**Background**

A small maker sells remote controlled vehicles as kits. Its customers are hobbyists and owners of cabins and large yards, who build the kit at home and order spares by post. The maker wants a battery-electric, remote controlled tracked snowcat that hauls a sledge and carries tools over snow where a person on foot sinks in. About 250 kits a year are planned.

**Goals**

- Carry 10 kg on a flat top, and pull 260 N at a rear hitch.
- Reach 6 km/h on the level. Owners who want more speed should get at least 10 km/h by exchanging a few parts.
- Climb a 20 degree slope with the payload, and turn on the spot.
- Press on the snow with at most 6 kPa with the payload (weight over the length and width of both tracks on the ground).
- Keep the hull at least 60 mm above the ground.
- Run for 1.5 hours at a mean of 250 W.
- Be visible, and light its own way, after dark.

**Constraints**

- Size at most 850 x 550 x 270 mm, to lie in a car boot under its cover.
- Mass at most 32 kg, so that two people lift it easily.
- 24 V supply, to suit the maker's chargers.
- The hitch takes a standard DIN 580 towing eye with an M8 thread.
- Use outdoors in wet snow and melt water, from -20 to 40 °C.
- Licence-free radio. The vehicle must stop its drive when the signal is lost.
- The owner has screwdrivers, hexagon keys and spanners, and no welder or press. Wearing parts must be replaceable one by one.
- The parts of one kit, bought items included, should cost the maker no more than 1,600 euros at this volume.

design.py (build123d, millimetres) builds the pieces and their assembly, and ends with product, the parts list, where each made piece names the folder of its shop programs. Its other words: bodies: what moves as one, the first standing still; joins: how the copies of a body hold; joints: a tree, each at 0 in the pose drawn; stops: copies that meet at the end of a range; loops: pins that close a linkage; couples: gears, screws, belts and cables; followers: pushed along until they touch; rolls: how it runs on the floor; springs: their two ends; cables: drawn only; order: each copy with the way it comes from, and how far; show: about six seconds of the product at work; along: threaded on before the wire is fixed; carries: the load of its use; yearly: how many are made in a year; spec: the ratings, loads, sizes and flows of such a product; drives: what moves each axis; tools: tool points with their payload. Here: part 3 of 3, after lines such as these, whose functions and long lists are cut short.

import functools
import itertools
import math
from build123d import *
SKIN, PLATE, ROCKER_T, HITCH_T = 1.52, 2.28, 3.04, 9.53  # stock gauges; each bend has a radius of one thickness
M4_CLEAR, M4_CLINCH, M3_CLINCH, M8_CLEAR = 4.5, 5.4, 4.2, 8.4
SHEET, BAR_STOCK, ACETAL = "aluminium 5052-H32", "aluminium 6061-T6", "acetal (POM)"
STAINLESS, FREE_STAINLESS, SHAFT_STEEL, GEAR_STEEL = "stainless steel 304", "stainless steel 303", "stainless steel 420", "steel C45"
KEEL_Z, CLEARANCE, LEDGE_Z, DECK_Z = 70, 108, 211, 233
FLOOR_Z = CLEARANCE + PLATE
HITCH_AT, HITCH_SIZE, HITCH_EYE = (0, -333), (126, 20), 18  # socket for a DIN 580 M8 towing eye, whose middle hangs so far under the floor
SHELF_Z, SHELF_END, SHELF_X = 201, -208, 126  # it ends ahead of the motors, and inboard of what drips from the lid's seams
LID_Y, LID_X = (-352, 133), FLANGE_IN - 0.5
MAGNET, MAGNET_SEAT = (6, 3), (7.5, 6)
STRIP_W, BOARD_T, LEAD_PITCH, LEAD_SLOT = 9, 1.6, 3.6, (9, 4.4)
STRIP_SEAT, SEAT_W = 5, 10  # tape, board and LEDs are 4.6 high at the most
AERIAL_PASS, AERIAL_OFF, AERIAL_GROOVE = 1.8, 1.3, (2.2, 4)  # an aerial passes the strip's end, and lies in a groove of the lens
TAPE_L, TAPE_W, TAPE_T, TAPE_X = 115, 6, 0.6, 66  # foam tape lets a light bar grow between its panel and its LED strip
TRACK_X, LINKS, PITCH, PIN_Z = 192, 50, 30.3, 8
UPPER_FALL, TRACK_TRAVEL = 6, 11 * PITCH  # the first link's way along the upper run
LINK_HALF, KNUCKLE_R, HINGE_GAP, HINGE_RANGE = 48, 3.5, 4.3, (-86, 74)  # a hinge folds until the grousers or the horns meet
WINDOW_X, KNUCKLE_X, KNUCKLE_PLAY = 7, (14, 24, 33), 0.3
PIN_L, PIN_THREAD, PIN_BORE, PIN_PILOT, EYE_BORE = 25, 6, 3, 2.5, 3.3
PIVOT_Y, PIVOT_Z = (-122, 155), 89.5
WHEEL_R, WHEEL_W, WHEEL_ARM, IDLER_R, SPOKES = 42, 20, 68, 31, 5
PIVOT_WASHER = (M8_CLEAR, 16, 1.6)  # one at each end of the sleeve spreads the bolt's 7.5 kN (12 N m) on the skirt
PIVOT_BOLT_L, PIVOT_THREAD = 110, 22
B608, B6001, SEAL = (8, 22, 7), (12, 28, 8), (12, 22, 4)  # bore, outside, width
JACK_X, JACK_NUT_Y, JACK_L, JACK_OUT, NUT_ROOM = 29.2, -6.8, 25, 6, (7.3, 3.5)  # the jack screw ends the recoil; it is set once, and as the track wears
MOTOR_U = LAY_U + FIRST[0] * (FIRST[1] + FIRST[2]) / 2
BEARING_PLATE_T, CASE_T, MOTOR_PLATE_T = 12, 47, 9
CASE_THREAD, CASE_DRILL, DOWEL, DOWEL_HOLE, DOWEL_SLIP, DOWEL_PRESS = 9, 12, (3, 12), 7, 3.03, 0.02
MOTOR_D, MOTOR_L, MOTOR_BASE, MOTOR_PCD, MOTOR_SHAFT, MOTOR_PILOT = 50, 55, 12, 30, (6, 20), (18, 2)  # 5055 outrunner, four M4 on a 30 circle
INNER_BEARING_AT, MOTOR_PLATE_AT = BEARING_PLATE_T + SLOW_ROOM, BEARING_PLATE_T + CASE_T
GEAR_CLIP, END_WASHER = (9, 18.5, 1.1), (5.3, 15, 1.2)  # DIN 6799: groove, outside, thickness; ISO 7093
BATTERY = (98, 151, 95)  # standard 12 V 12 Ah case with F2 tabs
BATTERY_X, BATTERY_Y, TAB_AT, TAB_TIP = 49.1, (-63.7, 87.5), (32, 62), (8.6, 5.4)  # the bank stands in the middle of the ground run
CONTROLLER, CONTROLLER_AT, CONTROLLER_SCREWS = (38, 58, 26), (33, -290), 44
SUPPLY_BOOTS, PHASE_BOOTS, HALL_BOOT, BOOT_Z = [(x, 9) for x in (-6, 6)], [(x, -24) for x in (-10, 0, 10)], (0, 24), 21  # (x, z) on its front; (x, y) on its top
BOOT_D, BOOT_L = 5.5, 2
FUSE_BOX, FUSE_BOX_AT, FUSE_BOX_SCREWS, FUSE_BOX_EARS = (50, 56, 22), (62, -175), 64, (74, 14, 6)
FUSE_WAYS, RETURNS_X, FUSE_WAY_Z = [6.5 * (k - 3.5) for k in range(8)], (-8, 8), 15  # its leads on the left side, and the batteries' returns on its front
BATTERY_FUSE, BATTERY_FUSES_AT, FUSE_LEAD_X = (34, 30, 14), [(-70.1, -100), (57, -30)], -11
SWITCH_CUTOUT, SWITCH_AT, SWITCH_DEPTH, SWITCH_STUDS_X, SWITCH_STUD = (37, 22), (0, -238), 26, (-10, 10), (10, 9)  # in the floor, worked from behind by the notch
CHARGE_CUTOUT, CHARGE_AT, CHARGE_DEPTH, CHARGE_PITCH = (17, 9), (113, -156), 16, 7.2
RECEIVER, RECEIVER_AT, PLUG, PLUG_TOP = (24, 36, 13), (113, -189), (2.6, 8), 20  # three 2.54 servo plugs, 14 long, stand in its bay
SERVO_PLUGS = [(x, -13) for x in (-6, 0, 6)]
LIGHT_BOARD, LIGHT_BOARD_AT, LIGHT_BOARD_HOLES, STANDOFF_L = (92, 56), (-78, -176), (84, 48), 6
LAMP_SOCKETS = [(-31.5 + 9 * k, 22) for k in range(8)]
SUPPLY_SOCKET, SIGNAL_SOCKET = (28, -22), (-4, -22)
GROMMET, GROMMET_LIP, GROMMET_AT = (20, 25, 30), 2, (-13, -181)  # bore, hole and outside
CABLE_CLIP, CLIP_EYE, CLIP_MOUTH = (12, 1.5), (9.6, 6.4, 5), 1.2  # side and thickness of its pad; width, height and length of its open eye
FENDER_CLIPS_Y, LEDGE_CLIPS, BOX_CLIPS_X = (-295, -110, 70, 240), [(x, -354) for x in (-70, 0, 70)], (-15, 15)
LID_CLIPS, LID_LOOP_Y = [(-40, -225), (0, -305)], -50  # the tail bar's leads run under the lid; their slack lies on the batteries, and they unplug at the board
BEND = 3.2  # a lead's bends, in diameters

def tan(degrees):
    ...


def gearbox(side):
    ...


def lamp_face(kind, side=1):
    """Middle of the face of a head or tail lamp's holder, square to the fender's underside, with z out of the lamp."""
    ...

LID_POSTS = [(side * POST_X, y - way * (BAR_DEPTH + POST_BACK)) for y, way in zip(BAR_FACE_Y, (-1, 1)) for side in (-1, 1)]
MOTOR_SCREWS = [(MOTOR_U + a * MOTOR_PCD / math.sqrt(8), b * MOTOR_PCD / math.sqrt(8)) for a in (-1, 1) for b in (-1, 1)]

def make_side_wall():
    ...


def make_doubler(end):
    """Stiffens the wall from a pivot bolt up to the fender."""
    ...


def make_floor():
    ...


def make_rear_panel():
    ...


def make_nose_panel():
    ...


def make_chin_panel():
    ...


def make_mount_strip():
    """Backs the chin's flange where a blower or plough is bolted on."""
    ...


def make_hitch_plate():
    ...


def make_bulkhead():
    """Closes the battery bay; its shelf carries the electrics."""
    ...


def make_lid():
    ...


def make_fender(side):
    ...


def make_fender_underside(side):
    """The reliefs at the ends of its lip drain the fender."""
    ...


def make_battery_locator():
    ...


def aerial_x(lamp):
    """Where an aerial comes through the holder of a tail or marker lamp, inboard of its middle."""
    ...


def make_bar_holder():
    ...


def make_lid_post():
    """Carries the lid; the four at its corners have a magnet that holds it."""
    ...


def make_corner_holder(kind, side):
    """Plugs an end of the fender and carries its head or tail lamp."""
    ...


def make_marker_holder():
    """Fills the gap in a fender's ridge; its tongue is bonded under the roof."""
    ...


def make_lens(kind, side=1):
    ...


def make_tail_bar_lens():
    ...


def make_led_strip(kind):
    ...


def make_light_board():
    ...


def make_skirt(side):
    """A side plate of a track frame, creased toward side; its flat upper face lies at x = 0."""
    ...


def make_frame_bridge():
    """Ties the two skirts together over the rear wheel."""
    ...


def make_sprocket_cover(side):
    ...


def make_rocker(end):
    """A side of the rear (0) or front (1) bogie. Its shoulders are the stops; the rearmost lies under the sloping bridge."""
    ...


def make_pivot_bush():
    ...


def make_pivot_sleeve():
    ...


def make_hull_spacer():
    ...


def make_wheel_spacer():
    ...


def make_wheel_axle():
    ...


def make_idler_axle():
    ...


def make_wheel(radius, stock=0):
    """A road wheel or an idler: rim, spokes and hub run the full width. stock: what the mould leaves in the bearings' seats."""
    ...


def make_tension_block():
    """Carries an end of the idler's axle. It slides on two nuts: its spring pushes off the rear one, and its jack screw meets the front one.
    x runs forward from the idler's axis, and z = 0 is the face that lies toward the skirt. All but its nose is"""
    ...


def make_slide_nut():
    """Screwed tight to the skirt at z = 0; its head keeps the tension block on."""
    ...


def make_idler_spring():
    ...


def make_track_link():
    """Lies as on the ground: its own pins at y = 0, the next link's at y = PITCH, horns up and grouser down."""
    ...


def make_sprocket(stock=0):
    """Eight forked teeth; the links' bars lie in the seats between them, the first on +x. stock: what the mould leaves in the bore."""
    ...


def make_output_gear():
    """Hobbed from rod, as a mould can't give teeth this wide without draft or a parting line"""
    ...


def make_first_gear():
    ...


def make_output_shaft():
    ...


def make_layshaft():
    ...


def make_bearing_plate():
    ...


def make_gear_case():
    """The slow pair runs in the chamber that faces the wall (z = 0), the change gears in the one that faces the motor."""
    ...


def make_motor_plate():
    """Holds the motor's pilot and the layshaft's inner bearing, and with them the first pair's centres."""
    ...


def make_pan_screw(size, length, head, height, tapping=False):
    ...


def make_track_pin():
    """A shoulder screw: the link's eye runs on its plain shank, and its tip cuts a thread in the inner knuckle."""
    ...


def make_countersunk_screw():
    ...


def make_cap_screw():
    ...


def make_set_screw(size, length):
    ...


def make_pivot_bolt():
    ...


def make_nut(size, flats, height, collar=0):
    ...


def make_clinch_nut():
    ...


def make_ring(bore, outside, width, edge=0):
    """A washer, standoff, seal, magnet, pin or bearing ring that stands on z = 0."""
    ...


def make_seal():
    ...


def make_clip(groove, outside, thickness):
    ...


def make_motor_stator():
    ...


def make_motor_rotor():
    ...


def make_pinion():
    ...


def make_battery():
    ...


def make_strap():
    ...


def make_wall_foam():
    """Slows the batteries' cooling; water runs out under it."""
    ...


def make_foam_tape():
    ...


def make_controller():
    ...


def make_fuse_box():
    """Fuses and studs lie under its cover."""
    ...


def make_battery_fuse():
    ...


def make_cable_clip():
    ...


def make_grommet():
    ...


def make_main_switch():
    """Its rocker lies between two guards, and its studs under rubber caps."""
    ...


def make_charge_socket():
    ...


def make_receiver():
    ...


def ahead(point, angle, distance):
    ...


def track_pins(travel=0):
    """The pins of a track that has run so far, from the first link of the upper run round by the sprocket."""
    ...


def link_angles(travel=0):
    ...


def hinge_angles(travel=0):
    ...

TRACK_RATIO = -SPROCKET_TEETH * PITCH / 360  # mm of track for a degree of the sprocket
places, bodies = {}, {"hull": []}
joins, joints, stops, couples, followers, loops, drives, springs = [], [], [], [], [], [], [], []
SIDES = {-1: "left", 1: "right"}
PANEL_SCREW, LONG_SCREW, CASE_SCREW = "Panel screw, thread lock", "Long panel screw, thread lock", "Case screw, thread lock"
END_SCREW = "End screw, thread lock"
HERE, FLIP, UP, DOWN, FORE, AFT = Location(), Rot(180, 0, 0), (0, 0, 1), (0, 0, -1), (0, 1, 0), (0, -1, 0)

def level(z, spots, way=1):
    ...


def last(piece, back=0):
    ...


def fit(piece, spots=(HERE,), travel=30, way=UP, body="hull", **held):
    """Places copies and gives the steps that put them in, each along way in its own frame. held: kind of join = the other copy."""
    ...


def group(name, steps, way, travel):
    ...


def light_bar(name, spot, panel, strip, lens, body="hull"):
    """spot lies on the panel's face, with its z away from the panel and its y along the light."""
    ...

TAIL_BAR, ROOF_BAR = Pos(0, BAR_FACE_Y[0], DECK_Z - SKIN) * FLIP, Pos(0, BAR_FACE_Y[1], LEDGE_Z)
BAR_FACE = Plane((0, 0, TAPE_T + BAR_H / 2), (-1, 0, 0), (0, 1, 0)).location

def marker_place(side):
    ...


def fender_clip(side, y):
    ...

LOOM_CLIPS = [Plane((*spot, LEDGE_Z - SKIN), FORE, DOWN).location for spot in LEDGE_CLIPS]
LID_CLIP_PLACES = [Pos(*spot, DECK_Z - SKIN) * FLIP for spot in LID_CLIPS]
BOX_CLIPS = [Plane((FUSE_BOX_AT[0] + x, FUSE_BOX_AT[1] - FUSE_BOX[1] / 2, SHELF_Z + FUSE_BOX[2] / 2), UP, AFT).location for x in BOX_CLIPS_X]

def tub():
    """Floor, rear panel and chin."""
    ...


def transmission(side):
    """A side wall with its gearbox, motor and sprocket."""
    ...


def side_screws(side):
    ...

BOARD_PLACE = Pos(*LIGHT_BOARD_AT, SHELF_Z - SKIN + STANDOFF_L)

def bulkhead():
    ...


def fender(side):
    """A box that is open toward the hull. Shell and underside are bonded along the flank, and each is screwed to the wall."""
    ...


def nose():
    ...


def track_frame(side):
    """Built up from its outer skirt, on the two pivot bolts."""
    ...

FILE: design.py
def track(side):
    """Fifty links, pinned on the bench and wrapped round the wheels. The first runs along the upper run, and the others hang on it."""
    name, x = SIDES[side], side * TRACK_X
    links = [f"{name} link {k + 1}" for k in range(LINKS)]
    steps, pins = [], []
    for k, (pin, angle, bend) in enumerate(zip(track_pins(), link_angles(), hinge_angles())):
        spot = Location((x, *pin), (angle, 0, 0))
        steps += fit("Track link", [spot], way=DOWN, body=links[k])
        pins += fit("Track pin", [spot * Location((end * KNUCKLE_X[2], 0, 0), (0, end * 90, 0)) for end in (-1, 1)], body=links[k])
        if k:
            joints.append({"name": f"{name} hinge {k}", "type": "hinge", "on": links[k - 1], "moves": links[k], "at": [x, *pin], "axis": [1, 0, 0],
                           "range": [limit - bend for limit in HINGE_RANGE], "limp": True})
    joints.append({"name": f"{name} track", "type": "slide", "on": "hull", "moves": links[0], "at": [x, *track_pins()[0]], "axis": [0, 1, -tan(UPPER_FALL)], "range": [0, TRACK_TRAVEL]})
    couples.append({"follows": f"{name} track", "drive": f"{name} sprocket", "ratio": TRACK_RATIO, "between": [last("Track link", LINKS - 1), last("Sprocket", side < 0)]})
    for end, (bogie_name, y) in enumerate(zip(("rear", "front"), (PIVOT_Y[0] - WHEEL_ARM, PIVOT_Y[1] + WHEEL_ARM))):
        beneath = min(range(LINKS), key=lambda k: math.dist(track_pins()[k], (y - PITCH / 2, PIN_Z)))
        followers.append({"joint": f"{name} {bogie_name} bogie", "between": [f"Road wheel-{2 * side + 3 + 3 * end}", last("Track link", LINKS - 1 - beneath)], "pushed": True})
    loops.append({"between": [links[-1], links[0]], "at": [x, *track_pins()[0]], "axis": [1, 0, 0]})
    steps += [{**pins[end], "put": [step["put"][0] for step in pins[end::2]]} for end in (0, 1)]
    return [{"group": f"{name} track", "steps": steps}, {"put": [f"@{name} track"], "in_place": "wound"}]


FRONT_ROW, REAR_ROW = ([Location((side * BATTERY_X, y, FLOOR_Z), (0, 0, angle)) for side in SIDES] for y, angle in ((BATTERY_Y[1], 180), (BATTERY_Y[0], 0)))


def batteries_and_lid():
    """The front pair slides forward under the nose's ledge, with its tabs to the rear."""
    steps = [{"put": step["put"], "path": [[0, -50, 0], [0, 0, 130]]} for spot in FRONT_ROW for step in fit("Battery", [spot])]
    steps += [step for spot in REAR_ROW for step in fit("Battery", [spot], 130)]
    for row, y in enumerate(BATTERY_Y[::-1]):
        (strap,) = fit("Battery strap", [Pos(0, y, FLOOR_Z)])
        joins.extend([last("Battery strap"), f"Battery-{2 * row + k}", "tie"] for k in (1, 2))
        steps.append({"put": strap["put"], "in_place": "threaded"})
    for k, spot in enumerate(BATTERY_FUSES_AT):
        steps += fit("Battery fuse", [Pos(*spot, FLOOR_Z + BATTERY[2])], glue=f"Battery-{k + 3}")
    magnets = level(DECK_Z - SKIN, LID_POSTS, -1)
    # Four pairs of magnets hold the lid with 28 N, and the upper ones locate it in the posts. It carries the tail bar: fingers go 8 deep into the gap of 12 under the
    joints.append({"name": "lid", "type": "slide", "on": "hull", "moves": "lid", "at": [0, sum(LID_Y) / 2, DECK_Z], "axis": [0, 0, 1], "range": [0, 100], "loose": True})
    lid = fit("Lid", body="lid") + fit("Magnet", magnets, body="lid", glue="Lid-1") + fit("Cable clip", LID_CLIP_PLACES, 15, body="lid", glue="Lid-1")
    return steps + group("lid", lid + light_bar("tail bar", TAIL_BAR, "Lid-1", "Tail bar strip", "Tail bar lens", "lid"), UP, 30)


def driven(travel):
    move = {"roll": travel}
    for name in SIDES.values():
        move[f"{name} sprocket"] = travel / TRACK_RATIO
        move[f"{name} idler"] = -math.degrees(travel / (IDLER_R + KNUCKLE_R))
        move.update({f"{name} wheel {k}": -math.degrees(travel / WHEEL_R) for k in (1, 2, 3, 4)})
        move.update({f"{name} hinge {k}": now - drawn for k, (now, drawn) in enumerate(zip(hinge_angles(travel), hinge_angles())) if k})
    return move


STATIONS = [(link + part) * PITCH for link in range(round(TRACK_TRAVEL / PITCH)) for part in (0.4, 0.7, 1)]

order = tub() + transmission(-1) + side_screws(-1) + transmission(1) + side_screws(1) + bulkhead() + fender(-1) + fender(1) + nose()
order += track_frame(-1) + track_frame(1) + track(-1) + track(1) + batteries_and_lid()

# ---------------------------------------------------------------- wiring
RED_WIRE, BLACK_WIRE = "red rubber", "black rubber"


def cable(d, finish, *corners, on_lid=0):
    """A lead in the hull: straight runs between these points, with each corner rounded. on_lid: how many of the last points the lid carries."""
    points, carriers = [Vector(p) for p in corners], ["hull"] * (len(corners) - on_lid) + ["lid"] * on_lid
    runs = [(b - a).normalized() for a, b in itertools.pairwise(points)]
    through = [(carriers[0], points[0], runs[0])]
    for body, corner, before, after in zip(carriers[1:], points[1:], runs, runs[1:]):
        if before.get_angle(after) > 1:
            setback = BEND * d * tan(before.get_angle(after) / 2)
            through += [(body, corner - before * setback, before), (body, corner + after * setback, after)]
    return {"d": d, "finish": finish, "through": [[body, list(point), list(way)] for body, point, way in [*through, (carriers[-1], points[-1], runs[-1])]]}


def on_shelf(place, spot, z):
    return Vector(place[0] + spot[0], place[1] + spot[1], SHELF_Z + z)


def eye(clip, aside=0):
    """The two ends of a lead's way through a clip."""
    return [(clip * Pos(aside, end * 4, CABLE_CLIP[1] + CLIP_EYE[1] / 2)).position for end in (-1, 1)]


def socket(spot, aside=0):
    return (BOARD_PLACE * Pos(spot[0] + aside, spot[1], BOARD_T)).position


def drop(angle, top, foot, radius=7.4):
    """A lead's straight way through the grommet, so far from its middle."""
    return [Vector(*ahead(GROMMET_AT, math.radians(angle), radius), z) for z in (top, foot)]


def fuse_way(k):
    """The k-th lead leaves the fuse box's left side."""
    boot = on_shelf(FUSE_BOX_AT, (-FUSE_BOX[0] / 2 - BOOT_L, FUSE_WAYS[k]), FUSE_WAY_Z)
    return [boot, boot - (8, 0, 0)]


LEAD_Z = SHELF_Z + FUSE_WAY_Z


def switch_stud(k, angle):
    """The last run of a lead that comes to a stud of the main switch from this direction."""
    stud = (SWITCH_AT[0] + SWITCH_STUDS_X[k], SWITCH_AT[1])
    return [Vector(*ahead(stud, math.radians(angle), reach), CLEARANCE + SWITCH_DEPTH + SWITCH_STUD[1] / 2) for reach in (22, SWITCH_STUD[0] / 2)]


def battery_leads():
    """Each row is two batteries in series, with its own fuse and leads; every tab takes one receptacle."""
    rear, front = ([(battery * Pos(side * TAB_AT[0], TAB_AT[1] - TAB_TIP[0], BATTERY[2] + TAB_TIP[1])).position for battery in row[::way] for side in SIDES]
                   for row, way in ((REAR_ROW, 1), (FRONT_ROW, -1)))  # plus, minus, plus, minus
    z, reach = rear[0].Z, Vector(0, 24, 0)
    fuses = [[Vector(x + FUSE_LEAD_X, y + end * BATTERY_FUSE[1] / 2, z) for end in (1, -1)] for x, y in BATTERY_FUSES_AT]
    returns = [on_shelf(FUSE_BOX_AT, (x, FUSE_BOX[1] / 2 + BOOT_L), FUSE_WAY_Z) for x in RETURNS_X]
    turn_y, stud_z = (front[0] + reach).Y, switch_stud(0, 0)[0].Z
    plus, minus = (on_shelf(CHARGE_AT, (end * CHARGE_PITCH / 2, 0), -CHARGE_DEPTH) for end in (-1, 1))
    return [
        *[cable(4, BLACK_WIRE, tabs[1], tabs[1] + reach * way, tabs[2] + reach * way, tabs[2]) for tabs, way in ((rear, -1), (front, 1))],
        cable(4, RED_WIRE, rear[0], fuses[0][0]),
        cable(4, RED_WIRE, front[0], front[0] + reach, (fuses[1][0].X, turn_y, z), fuses[1][0]),
        cable(4, RED_WIRE, fuses[0][1], (fuses[0][1].X, -130, z), (-24, -134, z + 2), *drop(170, LEAD_Z, stud_z), *switch_stud(0, 125)),
        cable(4, RED_WIRE, fuses[1][1], (fuses[1][1].X, -58, z), (-16, -122, z), *drop(130, LEAD_Z, stud_z - 5), *switch_stud(0, 95)),
        cable(4, BLACK_WIRE, rear[3], (rear[3].X, -95, z), returns[1] + reach, returns[1]),
        cable(4, BLACK_WIRE, front[3], front[3] + reach, (-50, turn_y, z), (-50, -25, LEAD_Z), returns[0] + reach, returns[0]),
        cable(4, RED_WIRE, *fuse_way(4), *drop(40, LEAD_Z, stud_z + 5), *switch_stud(1, 90)),
        cable(4, RED_WIRE, plus, (plus.X, plus.Y, stud_z - 5), (20, -195, stud_z - 5), *switch_stud(0, 65)),
        cable(4, BLACK_WIRE, *fuse_way(5), *drop(80, LEAD_Z, 165), (20, -170, 165), (minus.X, -188, 165), (minus.X, minus.Y, 165), minus)]


def servo_lead(k, *way):
    """From a plug on the receiver through the clips behind the fuse box."""
    plug = on_shelf(RECEIVER_AT, SERVO_PLUGS[k], PLUG_TOP)
    clips = [point for clip in BOX_CLIPS[::-1] for point in sorted(eye(clip, 2.4 * (k - 1)), key=lambda point: -point.X)]
    return cable(2, "orange rubber", plug, plug + (0, 0, 6.6), plug + (-16, -1.5 * k - 2, 6.6), clips[0], clips[-1], *way)


def drive_leads(side):
    """Supply and signal go down through the grommet, and along the floor under the motors."""
    case, right, leads = Vector(side * CONTROLLER_AT[0], CONTROLLER_AT[1], FLOOR_Z), side > 0, []
    for pole, (finish, (x, z)) in enumerate(zip((RED_WIRE, BLACK_WIRE), SUPPLY_BOOTS)):
        way, boot = 2 * right + pole, case + (x, CONTROLLER[1] / 2 + BOOT_L, z)
        leads.append(cable(4, finish, *fuse_way(way), *drop(40 * way - 120, LEAD_Z, boot.Z), (boot.X, -218, boot.Z), boot))
    base = gearbox(side).from_local_coords((MOTOR_U, 0, MOTOR_PLATE_AT + MOTOR_PLATE_T + MOTOR_BASE / 2 + 1))
    for angle, spot, d, finish in zip((-14, -4, 6, 20), [*PHASE_BOOTS[::side], HALL_BOOT], (3, 3, 3, 2.5), ("blue rubber", "yellow rubber", BLACK_WIRE, "white rubber")):
        out, boot = Vector(AFT).rotate(Axis.X, angle), case + (*spot, BOOT_Z)
        leads.append(cable(d, finish, base + out * MOTOR_D / 2, base + out * 38, (boot.X, boot.Y, base.Z + 38 * out.Z), boot))
    signal = case + (0, CONTROLLER[1] / 2, 4)
    return leads + [servo_lead(right, *drop(90 * side - 90, LEAD_Z + 4, signal.Z, 1.5), (signal.X, -220, signal.Z), signal)]


def lamp_leads(k, face, *way, on_lid=0):
    """Two wires from a socket of the light board to the back of an LED strip."""
    leads = []
    for pole, finish in ((-1, RED_WIRE), (1, BLACK_WIRE)):
        start, aside = socket(LAMP_SOCKETS[k], pole * 1.25), Vector(1, 1, 0) * 1.5 * (k % 3 - 1) + (0, 0, pole * 0.75)
        behind, end = ((face * Pos(pole * LEAD_PITCH / 2, 0, -depth)).position for depth in (STRIP_SEAT + 14, STRIP_SEAT))
        leads.append(cable(1.4, finish, start, start + (0, 0, 16 + pole), *(Vector(p) + aside for p in way), behind, end, on_lid=on_lid))
    return leads


def aerial(lamp, face, *way):
    """A coaxial lead from the receiver; its bare tip, a quarter wave long, lies in a lens outside the metal."""
    start, x, z = on_shelf(RECEIVER_AT, (RECEIVER[0] / 2, 0), 6), -aerial_x(lamp), AERIAL_GROOVE[1] - 0.7
    return cable(1.1, "grey rubber", start, start + (15, 0, 0), *way, *[(face * Pos(*spot)).position for spot in ((x, 0, -20), (x, 0, z), (x + 35, 0, z))])


def light_leads():
    """The loom runs in the fenders, and crosses from left to right under the rear ledge."""
    raised = BAR_FACE * Pos(0, 0, TAPE_T)
    clips = {side: [eye(fender_clip(side, y)) for y in FENDER_CLIPS_Y] for side in SIDES}
    ledge = [sorted(eye(clip), key=lambda point: point.X) for clip in LOOM_CLIPS]
    forward = [(-116, -140, 222), (-127, -134, 206), (-158, -126, 195), *clips[-1][1], *clips[-1][2]]
    rearward = [(-114, -178, 222), (-126, -186, 212), (-158, -215, 203), *clips[-1][0][::-1]]
    to_right = [*rearward, (-156, -313, 213), (-128, -316, 213), (-100, -320, 200), (-88, -354, 204), *itertools.chain(*ledge), (88, -354, 204), (100, -320, 200), (128, -316, 213)]
    along_right = [*to_right, (156, -313, 213), *itertools.chain(*clips[1][:3])]
    leads = lamp_leads(3, ROOF_BAR * raised, *forward, (-156, 112, 196), (-138, 126.2, 214), (-104, 126.2, 214), (-14, 118, 221))  # it passes ahead of a post
    under_lid = [point for clip in LID_CLIP_PLACES for point in eye(clip)]
    leads += lamp_leads(4, TAIL_BAR * raised, (-73.5, LID_LOOP_Y, 224), (-40, LID_LOOP_Y, 224), *under_lid, on_lid=len(under_lid) + 2)
    for side, sockets, to_tail, to_nose in ((-1, (0, 1, 2), rearward, forward), (1, (7, 6, 5), to_right, along_right)):
        tail, head, marker = (lamp_face("tail", side).location, lamp_face("head", side).location, marker_place(side))
        leads += lamp_leads(sockets[0], tail, *to_tail) + lamp_leads(sockets[1], head, *to_nose, *clips[side][3]) + lamp_leads(sockets[2], marker, *to_nose)
    for pole, finish in enumerate((RED_WIRE, BLACK_WIRE)):
        end = socket(SUPPLY_SOCKET, 2.5 * pole - 1.25)
        leads.append(cable(1.4, finish, *fuse_way(6 + pole), (12, -167 + 2 * pole, 224), end + (0, 0, 17), end))
    end = socket(SIGNAL_SOCKET)
    return leads + [servo_lead(2, (-20, -205, 226), end + (0, 0, 19), end),
                    aerial("tail", lamp_face("tail").location, (158, -230, 204), *clips[1][0][::-1]),
                    aerial("marker", marker_place(1), (158, -150, 197), *clips[1][1], *clips[1][2])]

# 24 V, 24 Ah: two rows of two batteries in series. Each row has its own 25 A fuse and 4 mm2 leads, so that a tab carries 20 A at the most. The plus leads meet
#   on a stud of the 40 A main switch, which cuts both drives and is worked from outside; the minus leads meet on the fuse box's bus. The charging socket
#   hangs on the same two, so the batteries charge with the switch off. The drives take 25 A together at their rating, and 40 A at their limit.
# 24 V, 25 A fuse each: the left and right speed controller, 4 mm2. Each draws 20 A at the most, feeds its motor (22 A at the most) by three 2.5 mm2 phase leads,
#   reads its Hall sensors by a five-core lead, and brakes it electrically. Both stop at the transmitter's throttle cut, and when its signal is lost.
# 24 V, 2 A fuse: the light board, which switches eight lamps (0.25 A in all) by two 0.35 mm2 wires each.
# 5 V, 2 A: from the left speed controller to the receiver by its servo lead; two more servo leads go to the other controller and the light board.
#   The right controller's plug has its 5 V pin taken out, so that the two 5 V outputs don't meet.
cables = battery_leads() + drive_leads(-1) + drive_leads(1) + light_leads()


def copies(piece, shape):
    return [spot * shape for spot in places[piece]]


if __name__ == "__main__":
    assembly = Compound(children=[
        *copies("Floor", make_floor()),  # Floor
        *copies("Side wall", make_side_wall()),  # Side wall
        *copies("Rear doubler", make_doubler(0)),  # Rear doubler
        *copies("Front doubler", make_doubler(1)),  # Front doubler
        *copies("Rear panel", make_rear_panel()),  # Rear panel
        *copies("Chin panel", make_chin_panel()),  # Chin panel
        *copies("Mount strip", make_mount_strip()),  # Mount strip
        *copies("Nose panel", make_nose_panel()),  # Nose panel
        *copies("Hitch plate", make_hitch_plate()),  # Hitch plate
        *copies("Bulkhead", make_bulkhead()),  # Bulkhead
        *copies("Lid", make_lid()),  # Lid
        *copies("Left fender", make_fender(-1)),  # Left fender
        *copies("Right fender", make_fender(1)),  # Right fender
        *copies("Left fender underside", make_fender_underside(-1)),  # Left fender underside
        *copies("Right fender underside", make_fender_underside(1)),  # Right fender underside
        *copies("Battery locator", make_battery_locator()),  # Battery locator
        *copies("Bar holder", make_bar_holder()),  # Bar holder
        *copies("Lid post", make_lid_post()),  # Lid post
        *copies("Left head holder", make_corner_holder("head", -1)),  # Left head holder
        *copies("Right head holder", make_corner_holder("head", 1)),  # Right head holder
        *copies("Left tail holder", make_corner_holder("tail", -1)),  # Left tail holder
        *copies("Right tail holder", make_corner_holder("tail", 1)),  # Right tail holder
        *copies("Marker holder", make_marker_holder()),  # Marker holder
        *copies("Roof bar lens", make_lens("bar")),  # Roof bar lens
        *copies("Tail bar lens", make_tail_bar_lens()),  # Tail bar lens
        *copies("Left head lens", make_lens("head", -1)),  # Left head lens
        *copies("Right head lens", make_lens("head", 1)),  # Right head lens
        *copies("Tail lens", make_lens("tail")),  # Tail lens
        *copies("Marker lens", make_lens("marker")),  # Marker lens
        *copies("Roof bar strip", make_led_strip("bar")),  # Roof bar strip
        *copies("Tail bar strip", make_led_strip("bar")),  # Tail bar strip
        *copies("Head strip", make_led_strip("corner")),  # Head strip
        *copies("Tail strip", make_led_strip("corner")),  # Tail strip
        *copies("Marker strip", make_led_strip("marker")),  # Marker strip
        *copies("Light board", make_light_board()),  # Light board
        *copies("Left-hand skirt", make_skirt(-1)),  # Left-hand skirt
        *copies("Right-hand skirt", make_skirt(1)),  # Right-hand skirt
        *copies("Frame bridge", make_frame_bridge()),  # Frame bridge
        *copies("Left sprocket cover", make_sprocket_cover(-1)),  # Left sprocket cover
        *copies("Right sprocket cover", make_sprocket_cover(1)),  # Right sprocket cover
        *copies("Rear rocker", make_rocker(0)),  # Rear rocker
        *copies("Front rocker", make_rocker(1)),  # Front rocker
        *copies("Pivot bush", make_pivot_bush()),  # Pivot bush
        *copies("Pivot sleeve", make_pivot_sleeve()),  # Pivot sleeve
        *copies("Hull spacer", make_hull_spacer()),  # Hull spacer
        *copies("Wheel axle", make_wheel_axle()),  # Wheel axle
        *copies("Idler axle", make_idler_axle()),  # Idler axle
        *copies("Wheel spacer", make_wheel_spacer()),  # Wheel spacer
        *copies("Road wheel", make_wheel(WHEEL_R)),  # Road wheel
        *copies("Idler", make_wheel(IDLER_R)),  # Idler
        *copies("Tension block", make_tension_block()),  # Tension block
        *copies("Slide nut", make_slide_nut()),  # Slide nut
        *copies("Idler spring", make_idler_spring()),  # Idler spring
        *copies("Track link", make_track_link()),  # Track link
        *copies("Sprocket", make_sprocket()),  # Sprocket
        *copies("Output gear", make_output_gear()),  # Output gear
        *copies("First gear", make_first_gear()),  # First gear
        *copies("Output shaft", make_output_shaft()),  # Output shaft
        *copies("Layshaft", make_layshaft()),  # Layshaft
        *copies("Bearing plate", make_bearing_plate()),  # Bearing plate
        *copies("Gear case", make_gear_case()),  # Gear case
        *copies("Motor plate", make_motor_plate()),  # Motor plate
        *copies("Motor stator", make_motor_stator()),  # Motor stator
        *copies("Motor rotor", make_motor_rotor()),  # Motor rotor
        *copies("Motor pinion", make_pinion()),  # Motor pinion
        *copies("Battery", make_battery()),  # Battery
        *copies("Battery strap", make_strap()),  # Battery strap
        *copies("Foam tape", make_foam_tape()),  # Foam tape
        *copies("Wall foam", make_wall_foam()),  # Wall foam
        *copies("Speed controller", make_controller()),  # Speed controller
        *copies("Fuse box", make_fuse_box()),  # Fuse box
        *copies("Battery fuse", make_battery_fuse()),  # Battery fuse
        *copies("Cable clip", make_cable_clip()),  # Cable clip
        *copies("Grommet", make_grommet()),  # Grommet
        *copies("Main switch", make_main_switch()),  # Main switch
        *copies("Charging socket", make_charge_socket()),  # Charging socket
        *copies("Receiver", make_receiver()),  # Receiver
        *copies("Bearing 608 outer ring", make_ring(12.5, *B608[1:], 0.3)),  # Bearing 608 outer ring
        *copies("Bearing 608 inner ring", make_ring(B608[0], 12.5, B608[2])),  # Bearing 608 inner ring
        *copies("Bearing 6001 outer ring", make_ring(17.1, *B6001[1:], 0.3)),  # Bearing 6001 outer ring
        *copies("Bearing 6001 inner ring", make_ring(B6001[0], 17.1, B6001[2])),  # Bearing 6001 inner ring
        *copies("Shaft seal", make_seal()),  # Shaft seal
        *copies("Magnet", make_ring(0, *MAGNET, 0.2)),  # Magnet
        *copies("Track pin", make_track_pin()),  # Track pin
        *copies(PANEL_SCREW, make_pan_screw(4, 10, 8, 3.1)),  # Panel screw, thread lock
        *copies(LONG_SCREW, make_pan_screw(4, 12, 8, 3.1)),  # Long panel screw, thread lock
        *copies(CASE_SCREW, make_pan_screw(4, 20, 8, 3.1)),  # Case screw, thread lock
        *copies("Motor plate screw, thread lock", make_cap_screw()),  # Motor plate screw, thread lock
        *copies(END_SCREW, make_pan_screw(5, 8, 9.5, 3.7)),  # End screw, thread lock
        *copies("Board screw, thread lock", make_pan_screw(3, 6, 5.6, 2.4)),  # Board screw, thread lock
        *copies("Tapping screw", make_pan_screw(2.9, 9.5, 5.5, 2.4, tapping=True)),  # Tapping screw
        *copies("Lamp screw", make_pan_screw(2.2, 6.5, 4.2, 1.8, tapping=True)),  # Lamp screw
        *copies("Motor screw, thread lock", make_countersunk_screw()),  # Motor screw, thread lock
        *copies("Jack screw, thread lock", make_set_screw(4, JACK_L)),  # Jack screw, thread lock
        *copies("Pinion set screw, thread lock", make_set_screw(4, 4)),  # Pinion set screw, thread lock
        *copies("Pivot bolt", make_pivot_bolt()),  # Pivot bolt
        *copies("Pivot nut", make_nut(8, 13, 6.8, 2.4)),  # Pivot nut
        *copies("Lock nut", make_nut(4, 7, 3.2, 1.8)),  # Lock nut
        *copies("Jack nut", make_nut(4, 7, 3.2)),  # Jack nut
        *copies("Clinch nut", make_clinch_nut()),  # Clinch nut
        *copies("Board standoff", make_ring(3, M3_CLINCH, STANDOFF_L)),  # Board standoff
        *copies("Pivot washer", make_ring(*PIVOT_WASHER)),  # Pivot washer
        *copies("End washer", make_ring(*END_WASHER)),  # End washer
        *copies("Case dowel", make_ring(0, *DOWEL, 0.3)),  # Case dowel
        *copies("Gear clip", make_clip(*GEAR_CLIP)),  # Gear clip
    ])

RED, ORANGE, BARE, BLACK = "#d8281f paint", "#f6961e paint", "aluminium", "black plastic"
WHITE_LENS, RED_LENS, AMBER_LENS = "#e6f0ff plastic", "#ff2d3c plastic", "#ffc41e plastic"


def made(material, finish, *names, **more):
    return {name: {"folder": name.lower().replace(" ", "_").replace("-", "_"), "material": material, "finish": finish, **more} for name in names}


def standard(size, material=STAINLESS):
    return {"bought": size, "material": material}


def nut_threads(spots, depth):
    return [{"male": False, "d": 4, "pitch": 0.7, "from": [*spot, 0], "to": [*spot, depth]} for spot in spots]


MOTOR = "brushless outrunner motor 5055, 270 rpm/V, 24 V, 600 W, with Hall sensors, potted windings and sealed stainless bearings"

product = {
    "name": "Remote-controlled tracked snowcat robot",
    "yearly": 250,
    "pieces": {
        **made(SHEET, BARE, "Floor", "Side wall", "Rear doubler", "Front doubler", "Mount strip", "Bulkhead", "Rear rocker", "Front rocker"),
        **made(SHEET, RED, "Rear panel", "Chin panel", "Nose panel", "Lid", "Left-hand skirt", "Right-hand skirt", "Frame bridge"),
        **made(SHEET, ORANGE, "Left fender", "Right fender", "Left fender underside", "Right fender underside", "Left sprocket cover", "Right sprocket cover"),
        **made(BAR_STOCK, BARE, "Hitch plate", "Lid post", "Slide nut", "Hull spacer", "Bearing plate", "Gear case", "Motor plate"),
        **made(FREE_STAINLESS, "stainless steel", "Pivot sleeve", "Wheel axle", "Idler axle", "Wheel spacer"),
        **made(SHAFT_STEEL, "stainless steel", "Output shaft"),
        **made(GEAR_STEEL, "blackened steel", "Layshaft"),
        **made(ACETAL, BLACK, "Track link", "Road wheel", "Idler", "Sprocket", "Pivot bush"),
        **made(ACETAL, "white plastic", "Output gear", "First gear"),
        **made(STAINLESS, "stainless steel", "Idler spring"),
        **made("acrylic", BLACK, "Bar holder"),
        **made("PA12", BLACK, "Left head holder", "Right head holder", "Left tail holder", "Right tail holder", "Marker holder", "Tension block"),
        **made("PETG", BLACK, "Battery locator"),
        **made("acrylic", WHITE_LENS, "Left head lens", "Right head lens"),
        **made("acrylic", WHITE_LENS, "Roof bar lens", folder="bar_lens"),
        **made("acrylic", RED_LENS, "Tail bar lens", "Tail lens"),
        **made("acrylic", AMBER_LENS, "Marker lens"),
        **made("FR4", "white plastic", "Roof bar strip", "Tail bar strip", "Head strip", "Tail strip", "Marker strip"),
        **made("FR4", "green plastic", "Light board"),
        "Motor stator": {"bought": MOTOR, "finish": "black paint", "grams": 190, "threads": nut_threads([(u - MOTOR_U, v) for u, v in MOTOR_SCREWS], 8)},
        "Motor rotor": {"bought": MOTOR, "finish": "dark grey paint", "grams": 150},
        "Motor pinion": {"bought": "pinion, module 1, 13 teeth, 6 mm bore", "material": GEAR_STEEL, "finish": "blackened steel",
                         "threads": [{"male": False, "d": 4, "pitch": 0.7, "from": [7, 0, 12.5], "to": [2.5, 0, 12.5]}]},
        "Battery": {"bought": "sealed lead-acid battery 12 V 12 Ah", "finish": BLACK, "grams": 3650},
        "Battery strap": {"bought": "hook-and-loop strap 25 x 700", "material": "fabric", "finish": "black fabric", "grams": 14},
        "Foam tape": {"bought": "double-sided acrylic foam tape 6 x 0.6", "material": "foam", "finish": "black rubber", "grams": 0.4},
        "Wall foam": {"bought": "self-adhesive closed-cell EPDM foam, 10 thick, cut to shape", "material": "foam", "finish": "black rubber", "grams": 16},
        "Speed controller": {"bought": "potted (IP67) reversing brushless speed controller 24 V 60 A with 5 V output, fail-safe, low-voltage cut-off "
                                       "and programmable current limits, set to 22 A at the motor and 20 A at the battery", "finish": "dark grey paint",
                             "grams": 95, "threads": nut_threads([(0, end * CONTROLLER_SCREWS / 2) for end in (-1, 1)], 10)},
        "Fuse box": {"bought": "splash-proof blade fuse box 32 V 100 A with cover and negative bus, fuses 25 A, 25 A and 2 A", "finish": BLACK, "grams": 70},
        "Battery fuse": {"bought": "sealed in-line blade fuse holder 32 V with 25 A fuse", "finish": BLACK, "grams": 20},
        "Cable clip": {"bought": "self-adhesive open nylon cable clip 12 x 12", "finish": BLACK, "grams": 0.5},
        "Grommet": {"bought": "open grommet 20 for a 25 hole", "material": "rubber EPDM", "finish": "black rubber"},
        "Main switch": {"bought": "sealed (IP67) snap-in rocker switch and circuit breaker 32 V 40 A with M5 studs and caps", "finish": BLACK, "grams": 45},
        "Charging socket": {"bought": "snap-in XT60 socket 60 A with cap", "finish": "yellow plastic", "grams": 8},
        "Receiver": {"bought": "waterproof radio receiver 2.4 GHz, 6 channels, 5 V, with fail-safe and two coaxial antenna leads", "finish": BLACK, "grams": 16},
        **{f"Bearing {size} {ring} ring": standard(f"sealed stainless ball bearing {size}-2RS", "stainless steel 420") for size in (608, 6001) for ring in ("outer", "inner")},
        "Shaft seal": {"bought": "lip seal 12 x 22 x 4", "material": "rubber NBR", "finish": "black rubber"},
        "Magnet": {"bought": "MAGNET 6x3"},
        "Track pin": {"bought": "thread-forming socket shoulder screw M3 x 25", "material": STAINLESS, "finish": "stainless steel",
                      "threads": [{"male": True, "d": 3, "pitch": -0.5, "from": [0, 0, PIN_THREAD - PIN_L], "to": [0, 0, -PIN_L]}]},
        PANEL_SCREW: standard("ISO7045 M4x10"),
        LONG_SCREW: standard("ISO7045 M4x12"),
        CASE_SCREW: standard("ISO7045 M4x20"),
        "Motor plate screw, thread lock": standard("ISO4762 M4x16"),
        END_SCREW: standard("ISO7045 M5x8"),
        "Board screw, thread lock": standard("ISO7045 M3x6"),
        "Tapping screw": standard("TAPPING 2.9x9.5"),
        "Lamp screw": standard("TAPPING 2.2x6.5"),
        "Motor screw, thread lock": standard("ISO10642 M4x16"),
        "Jack screw, thread lock": standard("ISO4026 M4x25"),
        "Pinion set screw, thread lock": standard("ISO4026 M4x4"),
        "Pivot bolt": {"bought": "hexagon bolt ISO 4014 M8 x 110, A2-70, with plain shank", "material": STAINLESS, "finish": "stainless steel",
                       "threads": [{"male": True, "d": 8, "pitch": 1.25, "from": [0, 0, PIVOT_THREAD - PIVOT_BOLT_L], "to": [0, 0, -PIVOT_BOLT_L]}]},
        "Pivot nut": standard("ISO7040 M8"),
        "Lock nut": standard("ISO10511 M4"),
        "Jack nut": standard("ISO4032 M4"),
        "Clinch nut": standard("CLINCH M4"),
        "Board standoff": standard("STANDOFF M3x6"),
        "Pivot washer": standard("ISO7089 M8"),
        "End washer": {"bought": "large washer ISO 7093, 5.3 x 15", "material": STAINLESS, "finish": "stainless steel"},
        "Case dowel": standard("ISO2338 3x12"),
        "Gear clip": {"bought": "DIN6799 9"},
    },
    "bodies": bodies,
    "joins": joins,
    "joints": joints,
    "stops": stops,
    "loops": loops,
    "couples": couples,
    "followers": followers,
    "springs": springs,
    "drives": drives,
    "rolls": {"along": [0, 1, 0], "wheels": []},
    "tools": [{"on": "Lid-1", "at": [0, 0, DECK_Z], "payload_kg": 10}],
    "carries": [{"on": ["Lid-1"], "newtons": 100}],
    "cables": cables,
    "order": order,
    "show": [{"light": True, "seconds": 0.5}, *[{"move": driven(travel), "seconds": 0.11, "steady": True} for travel in STATIONS + STATIONS[-2:16:-1]]],
    "spec": {"size": [483, 737, 241], "grams": 28500, "volts": 24, "watts": 250, "run_hours": 1.5, "use": "vehicle, outdoor, wet", "celsius": [-20, 40],
             "loads": [{"on": "Hitch plate-1", "newtons": 260, "way": [0, -1, 0], "at": [*HITCH_AT, CLEARANCE - HITCH_EYE]}]},
}
